To: hinge design
Subject: kick-off, security door hinge

Joiners who hang timber outside doors that open outward need a butt hinge that still holds the door when its barrel is attacked. On these doors the barrel is outdoors, where a burglar can drive out the pin or saw off the knuckles. We plan 300,000 hinges a year.

**Fit**
- Each leaf lies flush in the joiners' usual pocket: 89 mm high, 36 mm wide from the timber's face, 3 mm deep, outer corners of 10 mm radius.
- Fixings are 4.5 x 40 mm countersunk wood screws with 90 degree heads 9 mm across. No head may stand proud.
- Apart from the screw holes, the joiner cuts nothing deeper than 12 mm below the pocket floor.
- Gap between the shut leaves: 2 to 4 mm.
- Barrel: at most 16 mm across, to clear the trim.
- One hinge serves left- and right-hung doors. The fitter can take the door off with hand tools.

**Daily use**
- Door of 80 kg. One hinge may have to carry all of it, 800 N, and a sideways pull of 250 N, without yielding.
- Swing of at least 180 degrees. Nothing may work loose.
- Rain and splashing; EN 1935 testing for this door mass.

**Break-in, door shut, barrel defeated**
- The hinge holds 6 kN pulling the door outward. It may bend but not part.
- The door shifts at most 5 mm before it is held, and stays caught when levered 4 mm away from the frame.
- A hacksaw blade in the gap must not free it.
- Whatever does this job keeps at least 2 mm clear of other parts in daily use.

We are a builders' hardware maker with machining, welding, presswork, die casting and cold forming, and outside suppliers for mouldings, extrusions, heat treatment, plating and painting.

## Design

**Two load paths, one of them sacrificial**

In daily use the door's weight and its sideways pull go through the barrel. In a break-in the barrel may be gone, so a second path must run directly from leaf to leaf. It must carry 6 kN in the plane of the shut leaves, and a saw can reach it only through the gap between them.

Locking the pin with a set screw or a cap does not help, because the knuckles can still be sawn off. A tongue bent out of one leaf into a slot in the other needs no extra piece, but it stays as soft as the strip and a hacksaw cuts it. I choose a separate hardened stud on one leaf, which passes through a large hole in the other and into a recess that the joiner drills.

**Which leaf carries the stud**

An outward pull moves the door leaf toward the barrel. With the stud on the door, it bears on the barrel side of the hole, where 13.4 mm of steel lies between the hole and the leaf's inner edge. With the stud on the frame, the load would fall on the strip outside the hole, only 3.75 mm wide. As a beam across the 18.5 mm hole, that strip would see 6000 x 18.5 / 8 / 7.0 = about 2,000 MPa. The stud goes on the door.

**Hole and stud sized together**

The stud enters on an arc during about the last 23 degrees of closing. Set 31.5 mm from the pin's axis, its outer side reaches 37.6 mm from the axis as it passes the hole leaf's face. An 18.5 mm hole reaches 40.75 mm, which leaves about 3.1 mm free. A plain 11 mm cylinder of the same length would leave only 1.3 mm, so the body tapers from 11 to 10 mm and the nose to 6 mm.

With the barrel gone, the leaves slide 9.25 - 5.44 = 3.8 mm before the stud bears. A hole of 21 mm would take the slide to the 5 mm limit and thin the outer strip to 2.5 mm, less than the sheet's thickness.

The tip stands 14.9 mm above its leaf's face. Take off the 2.5 mm gap and the 3 mm hole leaf, and 9.4 mm enters the timber.

**Anchoring the stud in 3 mm sheet**

The pocket fixes the leaf at 3 mm, and nothing may stand behind it. Sinking a 1.1 mm rivet head into a flat leaf would leave 1.9 mm of sheet, and 1.4 mm after the lead-in for the stud's root radius. Bearing pressure would be 6000 / (8 x 1.4) = 536 MPa.

I emboss a boss 1.4 mm high instead. The sheet stays 3 mm thick, the rivet head lies in the hollow behind, 0.3 mm below the mounting face, and the pressure falls to 6000 / (8 x 2.5) = 300 MPa once the stud's neck has taken up its 0.15 mm of play. That calls for structural steel S355, in its cold-forming grade S355MC, with 355 MPa yield; ordinary mild strip would let the hole stretch.

The stud is cold-heading steel C10C. Its body and neck are case-hardened and its tail stays soft for riveting. The hard neck runs 1.7 mm below the shoulder, which is 0.3 mm below the leaf's face, so a blade in the gap meets hard steel even after cutting into the boss. The neck's shear stress is 6000 / 48.4 = 124 MPa. The hole's edge pulls 1.1 mm above the shoulder, which also bends the neck with 6000 x 1.1 / 47.5 = 139 MPa.

**Bringing the leaves together**

A knuckle curled straight from the leaf would put the shut leaves 14 - 2 x 3 = 8 mm apart. A 25 degree crank at each knuckle's root drops the barrel 2.75 mm behind the mounting face and closes the gap to 2.5 mm. The crank starts 8.4 mm from the axis, just outside the 36 mm pocket, so it clears the timber.

**Barrel and pin**

The bore is 8 mm and the barrel 14 mm. A 6 mm bore would bend the strip to an inside radius of just one thickness. A 10 mm bore would use up the 16 mm limit and give a sideways pull more leverage to open the curls.

Three knuckles would work, but the weight would rest on one joint. Five put it on two. If one joint still takes all 800 N, the overlapping end faces see about 800 / 58 = 14 MPa, and the root of a 15 mm end knuckle sees 800 x 8.8 / 112 = 63 MPa. The sideways pull opens the two door-side curls with 250 x 5.5 / 58.5 = 24 MPa.

The C10C pin is 7.7 mm in diameter, giving 0.3 mm of play, or 0.26 mm once pin and bores carry 10 micrometres of zinc. That suits bores left as curled, without reaming. A plain pin could creep upward as the door swings, so a knurled band under the head, 8.06 mm over its crests, grips the top knuckle. The head stops the pin going down, and a drift from below removes it. A burglar can do the same, which is acceptable because the stud does not need the pin.

The end knuckles are alike and the leaves are symmetrical about mid-height. For the other hand, the fitter turns the hinge over and puts the pin in from the other end.

**Screw seats**

Each leaf has four seats in two rows, 23 and 35 mm from the axis, so that the screws do not all enter one line of grain. Each seat is a 90 degree countersink, 9.8 mm across, over a six-toothed star hole. A 9 mm head sits 0.4 mm under the face and covers the star, which is 8.8 mm across. The slots give the metal somewhere to flow when the countersink is pressed.

**Making it at 300,000 a year**

Dies and heading tools pay at this volume. A progressive die pierces, notches, cranks and curls both leaves from coil. Seats and boss are coined and embossed, then the leaves are tumbled and zinc plated. This asks for one thickness throughout, rounded notches, webs of at least 3 mm and a sloped boss wall.

Machining either round piece from bar would waste steel and time, so both are cold-headed. The pin's band is headed to 7.9 mm and the knurl is rolled up from it. The stud gets a zinc-flake coat, because electroplating can embrittle hardened steel.

No finished components are bought in for the hinge. The fitter supplies the screws.

**Order of assembly**

Put the stud's tail through the boss from the face, rivet it behind, and touch up the broken coat with zinc paint. Grease the bores and knuckle ends, and mesh the two knuckles between the three. Then press the pin in from the top until its head seats.

**Check against the brief**

- Pocket and flush fit: met; 89 mm high, 44.5 - 8.8 = 35.7 mm wide in the 36 mm pocket, 3 mm thick, 10 mm corners, rivet head 0.3 mm inside.
- Screws: met; eight, heads 0.4 mm under the face.
- Cutting depth: met; the stud needs 9.4 mm of the 12 mm.
- Shut gap: met, 2.5 mm within 2 to 4 mm.
- Barrel: met, 14 mm of at most 16 mm.
- Both hands, removable door: met, by drifting out the pin.
- 800 N and 250 N: met by the sums above, all far below 355 MPa; the pin's shear is only 250 / (4 x 46.6) = 1.3 MPa.
- Swing: met; 180 degrees from shut to flat, and 127 degrees beyond on the loose hinge.
- Nothing working loose, EN 1935, weather: to be tested.
- 6 kN: to be tested. The sums favour the stud's neck and its bearing in the boss, but the pull also tilts the boss in its 3 mm leaf, and the fitter's four screws per leaf must each pass on 1.5 kN to the timber. Both have to be worked out before release.
- Shift before holding: met, 3.8 mm, and 4.0 mm with the door levered out.
- Levered 4 mm: met; the hole still surrounds the stud's body, not its nose, as the hole leaf's back is then 1.1 + 4 + 3 = 8.1 mm from the shoulder and the body is 9 mm long.
- Hacksaw: to be tested; hard steel spans the whole gap.
- Daily clearance: met; about 3.1 mm from the stud to its hole at the closest point of the swing, and about 2.4 mm from the boss to the hole's edge when shut, or 2.2 mm with all play taken up, against the 2 mm asked.

The barrel alone would not hold a break-in: 6 kN sideways gives 6000 x 5.5 / 58.5 = 564 MPa in the curls, so they open before the stud takes over. I accept that, since bending is allowed. The 0.5 mm of end play and the 0.3 mm of pin play are generous, in exchange for unmachined knuckle ends and unreamed bores. The metal flow at the star seats, the swelling of the curls and the growth of the knurl need a tool try-out.

design.py (build123d, millimetres) builds the pieces and their assembly, and ends with product, the parts list, where each made piece names the folder of its shop programs. Its other words: bodies: what moves as one, the first standing still; joins: how the copies of a body hold; joints: a tree, each at 0 in the pose drawn; holds_by: the pair that keeps a setting, or hand, or load; stops: copies that meet at the end of a range; order: each copy with the way it comes from, and how far; show: about six seconds of the product at work; stands: false if it is held, hung or bolted down; mounted: what a wall, door or bench holds; set: formed after fitting; carries: the load of its use; yearly: how many are made in a year; spec: the ratings, loads, sizes and flows of such a product.

FILE: design.py
"""Security butt hinge, 89 x 89 x 3, with round corners, opened flat."""

from math import atan2, ceil, cos, degrees, isclose, radians, sin, sqrt, tan

from build123d import *


# Leaves
WIDTH = 89
HEIGHT = 89
THICK = 3
CORNER_R = 10  # fits a pocket routed with a 20 mm bit
EDGE_Y = 8.8  # inner edge, from the pin's axis
NOTCH_R = 1
CLIP = 1  # off the stud leaf's inner corners
ROLL_R = 0.6  # die roll round the rim of the face; it runs on into both mouths of the barrel
EDGE_R = 0.3  # round the knuckles' ends and the back
SHUT_GAP = 2.5  # between the parallel leaves
STRIP = "structural steel S355"  # low-carbon cold-forming strip S355MC

# Knuckles
BARREL_D = 14
BORE_D = BARREL_D - 2 * THICK  # curled to size over a mandrel
MIDDLE_KNUCKLE = 19
END_KNUCKLE = 15
KNUCKLE_GAP = 0.25
CRANK_ANGLE = 25  # offset bend at each knuckle's root
CRANK_R = 1.5 * THICK
CURL_ANGLE = 296  # leaves an open seam at the root

# Star-shaped seats for 4.5 mm countersunk wood screws with 90 degree heads
SEATS = [(side * x, y) for x, y in ((34, 23), (18, 35)) for side in (1, -1)]
SINK_D = 9.8
SINK_ANGLE = 90
SINK_DEPTH = 2.5
STAR_D = 8.8
STAR_SLOT = 1.4
STAR_TURN = 90  # one slot lies across the pin's axis
TEETH = 6
TOOTH_R = 1.4

# Lock hole and embossed boss
STUD_Y = 31.5
LOCK_HOLE_D = 18.5
BOSS_FOOT_D = 17.5
BOSS_TOP_D = 13
BOSS_H = 1.4
BOSS_R = 1
RING_D = 23  # coined flat round the boss
RING_DEPTH = 0.1

# Stud
STUD_D = 11
NOSE_D = 10
TIP_D = 6
NOSE_R = 1
STUD_L = 13.5
NOSE_L = 4.5
TAIL_D = 8  # the soft end fills its hole once riveted
NECK_D = TAIL_D - 0.15  # coated, it slips into the punched and plated hole
NECK_L = BOSS_H + 0.3  # hard like the body, to below the leaf's face, where no saw reaches
LEAD_IN = 0.5  # chamfer in the boss, and the radius under the shoulder
RIVET_D = 10.5  # head in the hollow of the boss
RIVET_H = BOSS_H - 0.3  # stays under the mounting face
RIVET_FLARE = 0.8  # countersink behind the boss, which the tail fills

# Pin
HEAD_D = 13.5
HEAD_H = 7.5
HEAD_R = 1.5
PIN_D = BORE_D - 0.3  # runs in the bores as curled, with room for the zinc
PIN_L = 88
ROOT_R = 0.2  # under the head
KNURL_D = BORE_D + 0.06  # over the crests, 0.1 tight in either end knuckle once both are plated
KNURL_PITCH = 0.4
KNURL_L = 10
KNURL_LEAD = 1  # run-out at each end, and the plain length under the head
KNURL_END = KNURL_LEAD + KNURL_L
BAND_D = KNURL_D - 0.4 * KNURL_PITCH  # as headed, before rolling raises the crests
POINT_D = 6
POINT_L = 3

# A leaf lies on its back at z = 0 and reaches toward +Y; its bore runs along X at AXIS_Z
AXIS_Z = THICK + SHUT_GAP / 2
BARREL_R = BARREL_D / 2
INNER_X = MIDDLE_KNUCKLE / 2
OUTER_X = HEIGHT / 2 - END_KNUCKLE
HOLE_LEAF_TABS = [(-HEIGHT / 2, -OUTER_X), (-INNER_X, INNER_X), (OUTER_X, HEIGHT / 2)]
STUD_LEAF_TABS = [(a + KNUCKLE_GAP, b - KNUCKLE_GAP) for a, b in ((-OUTER_X, -INNER_X), (INNER_X, OUTER_X))]

# The crank begins at CRANK_Y, and a straight ramp leads from it to the curl
SLOPE = radians(CRANK_ANGLE)
RAMP_L = ((BARREL_R + CRANK_R) * cos(SLOPE) - AXIS_Z - CRANK_R) / sin(SLOPE)
CRANK_Y = (BARREL_R + CRANK_R) * sin(SLOPE) + RAMP_L * cos(SLOPE)


def leaf_outline(tabs):
    with BuildSketch() as outline:
        with Locations((0, EDGE_Y)):
            Rectangle(HEIGHT, WIDTH / 2 - EDGE_Y, align=(Align.CENTER, Align.MIN))
        for start, end in tabs:
            with Locations((start, 0)):
                Rectangle(end - start, 2 * EDGE_Y, align=(Align.MIN, Align.CENTER))
        fillet(outline.vertices().group_by(Axis.Y)[-1], CORNER_R)
        roots = outline.vertices().group_by(Axis.Y)[1]
        fillet(roots.filter_by_position(Axis.X, -OUTER_X - NOTCH_R, OUTER_X + NOTCH_R), NOTCH_R)
        if tabs == STUD_LEAF_TABS:
            chamfer([outline.vertices().group_by(Axis.X)[end].sort_by(Axis.Y)[0] for end in (0, -1)], CLIP)
    return outline.sketch


def star():
    with BuildSketch() as hole:
        with PolarLocations(0, TEETH // 2, start_angle=STAR_TURN):
            SlotOverall(STAR_D, STAR_SLOT)
        fillet(hole.vertices().sort_by_distance((0, 0, 0))[:TEETH], TOOTH_R)
    return hole.sketch


def countersinks():
    with BuildPart() as cones:
        with BuildSketch(Plane.XY.offset(THICK)):
            with Locations(*SEATS):
                Circle(SINK_D / 2)
        extrude(amount=-SINK_DEPTH, taper=SINK_ANGLE / 2)
    return cones.part


def face_rim(leaf):
    """The outer edge of the face; a fillet on it runs on round the corners."""
    return leaf.edges().group_by(Axis.Y)[-1].sort_by(Axis.Z)[-1]


def knuckle_rims(leaf):
    """The outer edge of each knuckle's ends; a fillet on it runs on along the back."""
    return leaf.edges().filter_by(GeomType.CIRCLE).filter_by(lambda edge: isclose(edge.radius, BARREL_R))


def plain_leaf(tabs):
    """A leaf with its screw seats, and a cranked and curled knuckle on each tab."""
    with BuildPart() as leaf:
        with BuildSketch(Plane.YZ):
            with BuildLine():
                flat = Line((WIDTH / 2, THICK / 2), (CRANK_Y, THICK / 2))
                crank = JernArc(flat @ 1, flat % 1, CRANK_R + THICK / 2, CRANK_ANGLE)
                ramp = PolarLine(crank @ 1, RAMP_L, direction=crank % 1)
                JernArc(ramp @ 1, ramp % 1, BARREL_R - THICK / 2, -CURL_ANGLE)
            trace(line_width=THICK)
        extrude(amount=HEIGHT / 2, both=True)
        extrude(leaf_outline(tabs), amount=BARREL_D, both=True, mode=Mode.INTERSECT)
        fillet(face_rim(leaf), ROLL_R)
        fillet(knuckle_rims(leaf), EDGE_R)
        with BuildSketch():
            with Locations(*SEATS):
                add(star())
        extrude(amount=THICK, mode=Mode.SUBTRACT)
        add(countersinks(), mode=Mode.SUBTRACT)
    return leaf.part


def boss():
    """The boss with its coined ring, and the lead-in for the stud's tail."""
    ring, top = THICK - RING_DEPTH, THICK + BOSS_H
    with BuildPart() as raised:
        with BuildSketch(Plane.XZ) as half:
            Polygon((0, 0), (RING_D / 2, 0), (RING_D / 2, ring), (BOSS_FOOT_D / 2, ring),
                    (BOSS_TOP_D / 2, top), (0, top), align=None)
            fillet(half.vertices().filter_by_position(Axis.X, BOSS_TOP_D / 2, BOSS_FOOT_D / 2), BOSS_R)
        revolve()
        with BuildSketch(Plane.XY.offset(top)):
            Circle(TAIL_D / 2 + LEAD_IN)
        extrude(amount=-LEAD_IN, taper=45, mode=Mode.SUBTRACT)
    return raised.part


def boss_hollow():
    """Room behind the boss, with the countersink for the rivet."""
    inset = THICK * tan(atan2(BOSS_H, (BOSS_FOOT_D - BOSS_TOP_D) / 2) / 2)
    with BuildPart() as hollow:
        with Locations((0, 0, BOSS_H / 2)):
            Cone(BOSS_FOOT_D / 2 - inset, BOSS_TOP_D / 2 - inset, BOSS_H)
        fillet(hollow.edges().sort_by(Axis.Z)[-1], BOSS_R)
        with BuildSketch(Plane.XY.offset(BOSS_H)):
            Circle(TAIL_D / 2 + RIVET_FLARE)
        extrude(amount=RIVET_FLARE, taper=45)
    return hollow.part


def make_hole_leaf():
    with BuildPart() as leaf:
        add(plain_leaf(HOLE_LEAF_TABS))
        with Locations((0, STUD_Y)):
            Hole(LOCK_HOLE_D / 2)
    return leaf.part


def make_stud_leaf():
    with BuildPart() as leaf:
        add(plain_leaf(STUD_LEAF_TABS))
        with Locations((0, STUD_Y, THICK)):
            Hole(RING_D / 2, RING_DEPTH)
        with Locations((0, STUD_Y)):
            add(boss())
            add(boss_hollow(), mode=Mode.SUBTRACT)
            Hole(TAIL_D / 2)
    return leaf.part


def plain_stud(tail_l):
    """A stud with a straight tail; its shoulder is at z = 0."""
    with BuildPart() as stud:
        with BuildSketch(Plane.XZ) as half:
            Polygon((0, -tail_l), (NECK_D / 2, -tail_l), (NECK_D / 2, 0), (STUD_D / 2, 0),
                    (NOSE_D / 2, STUD_L - NOSE_L), (TIP_D / 2, STUD_L), (0, STUD_L), align=None)
            fillet(half.vertices().sort_by_distance((NOSE_D / 2, STUD_L, 0))[:2], NOSE_R)
            fillet(half.vertices().sort_by_distance((NECK_D / 2, 0, 0))[0], LEAD_IN)
        revolve()
    return stud.part


def make_stud():
    with BuildPart() as stud:
        add(plain_stud(THICK))
        with BuildSketch(Plane.XY.offset(-THICK)):
            Circle(TAIL_D / 2)
        extrude(amount=THICK - NECK_L)
        with BuildSketch(Plane.XY.offset(-THICK)):
            Circle(TAIL_D / 2 + RIVET_FLARE)
        extrude(amount=RIVET_FLARE, taper=45)
        with BuildSketch(Plane.XY.offset(-THICK)):
            Circle(RIVET_D / 2)
        extrude(amount=-RIVET_H)
        fillet(stud.edges().sort_by(Axis.Z)[0], RIVET_H / 2)
    return stud.part


def plain_pin():
    """A pin without its knurl; the head's underside is at z = 0."""
    with BuildPart() as pin:
        with BuildSketch(Plane.XZ) as half:
            with BuildLine():
                dome = EllipticalCenterArc((0, HEAD_R), HEAD_D / 2, HEAD_H - HEAD_R)
                rim = RadiusArc(dome @ 0, (HEAD_D / 2 - HEAD_R, 0), HEAD_R)
                Polyline(rim @ 1, (BAND_D / 2, 0), (BAND_D / 2, -KNURL_END), (PIN_D / 2, -KNURL_END - KNURL_LEAD),
                         (PIN_D / 2, POINT_L - PIN_L), (POINT_D / 2, -PIN_L), (0, -PIN_L), dome @ 1)
            make_face()
            fillet(half.vertices().sort_by_distance((0, 0, 0))[0], ROOT_R)
        revolve()
    return pin.part


def make_pin():
    with BuildPart() as pin:
        add(plain_pin())
        with BuildSketch(Plane.XZ):
            Polygon((BAND_D / 2, -KNURL_END), (KNURL_D / 2, KNURL_LEAD - KNURL_END),
                    (KNURL_D / 2, -2 * KNURL_LEAD), (BAND_D / 2, -KNURL_LEAD), align=None)
        revolve()
    return pin.part


if __name__ == "__main__":
    left = Plane((0, AXIS_Z, HEIGHT / 2), x_dir=(0, 0, 1), z_dir=(0, -1, 0)).location
    right = left * Rot(Z=180)
    assembly = Compound(children=[
        left * make_hole_leaf(),  # Hole leaf-1
        right * make_stud_leaf(),  # Stud leaf-1
        right * Location((0, STUD_Y, THICK + BOSS_H)) * make_stud(),  # Stud-1
        Location((0, 0, HEIGHT)) * make_pin(),  # Pin-1
    ])

# Shut, the outer edges meet just past parallel; folded back, the notches' round corners meet the knuckles' roots
NOTCH_Y = EDGE_Y - NOTCH_R + sqrt(NOTCH_R**2 - (NOTCH_R - KNUCKLE_GAP) ** 2) + EDGE_R / 2
SHUT = round(180 + 2 * degrees(atan2(SHUT_GAP / 2, WIDTH / 2)), 1)
BACK = ceil(2 * degrees(atan2(AXIS_Z, NOTCH_Y)) - 180)
BREAK_IN = 6000  # newtons between stud and lock hole

product = {
    "name": "Security butt hinge 89 x 89 x 3",
    "yearly": 300000,
    "pieces": {
        "Hole leaf": {"folder": "hole_leaf", "material": STRIP, "finish": "zinc steel"},
        "Stud leaf": {"folder": "stud_leaf", "material": STRIP, "finish": "zinc steel"},
        # Riveting breaks the coat on the tail, so its head is touched up with zinc paint
        "Stud": {"folder": "stud", "material": "cold-heading steel C10C", "finish": "zinc flake steel", "set": True},
        "Pin": {"folder": "pin", "material": "cold-heading steel C10C", "finish": "zinc steel"},
    },
    # The stud goes on the door: forced outward, it bears on the wide steel between lock hole and barrel
    "bodies": {"frame": ["Hole leaf-1", "Pin-1"], "door": ["Stud leaf-1", "Stud-1"]},
    "joins": [
        ["Stud-1", "Stud leaf-1", "stake"],
        ["Pin-1", "Hole leaf-1", "press"],
    ],
    # The stud leaf stands in the middle of its end play; under a door it sinks onto the knuckles below
    "joints": [{"name": "swing", "type": "hinge", "on": "frame", "moves": "door", "at": [0, 0, HEIGHT / 2],
                "axis": [0, 0, -1], "range": [BACK, SHUT], "holds_by": "hand"}],
    # The stops of the loose hinge; a hung door meets its door stop by 0 and its rebate at 180
    "stops": [{"joint": "swing", "at": end, "between": ["Stud leaf-1", "Hole leaf-1"]} for end in (BACK, SHUT)],
    "order": [
        {"group": "riveted leaf", "steps": [{"put": ["Stud leaf-1"]}, {"put": ["Stud-1"], "from": [0, -1, 0], "travel": 20}]},
        {"put": ["Hole leaf-1"]},
        {"put": ["@riveted leaf"], "from": [1, 0, 0], "travel": 30},
        {"put": ["Pin-1"], "from": [0, 0, 1], "travel": PIN_L + 5},  # bores and knuckle ends are greased first
    ],
    "show": [
        {"move": {"swing": 180}, "seconds": 2.2},
        {"move": {"swing": 135}, "seconds": 1},
        {"move": {"swing": 180}, "seconds": 1},
        {"move": {"swing": 0}, "seconds": 2},
    ],
    "carries": [{"on": ["Stud leaf-1"], "newtons": 800}],  # the whole weight of an 80 kg door
    "stands": False,
    # Frame and door each hold their leaf in a pocket with four of the fitter's 4.5 x 40 wood screws
    "mounted": ["Hole leaf-1", "Stud leaf-1"],
    "spec": {
        "size": [WIDTH, None, HEIGHT + HEAD_H],
        "grams": 255,
        "loads": [
            # The door's overhang
            {"on": "Stud leaf-1", "newtons": 250, "way": [1, 0, 0]},
            {"on": "Stud-1", "newtons": BREAK_IN, "way": [1, 0, 0], "at": [STUD_Y, -SHUT_GAP / 2, HEIGHT / 2]},
            {"on": "Hole leaf-1", "newtons": BREAK_IN, "way": [1, 0, 0],
             "at": [LOCK_HOLE_D / 2 - STUD_Y, AXIS_Z - THICK / 2, HEIGHT / 2]},
        ],
    },
}
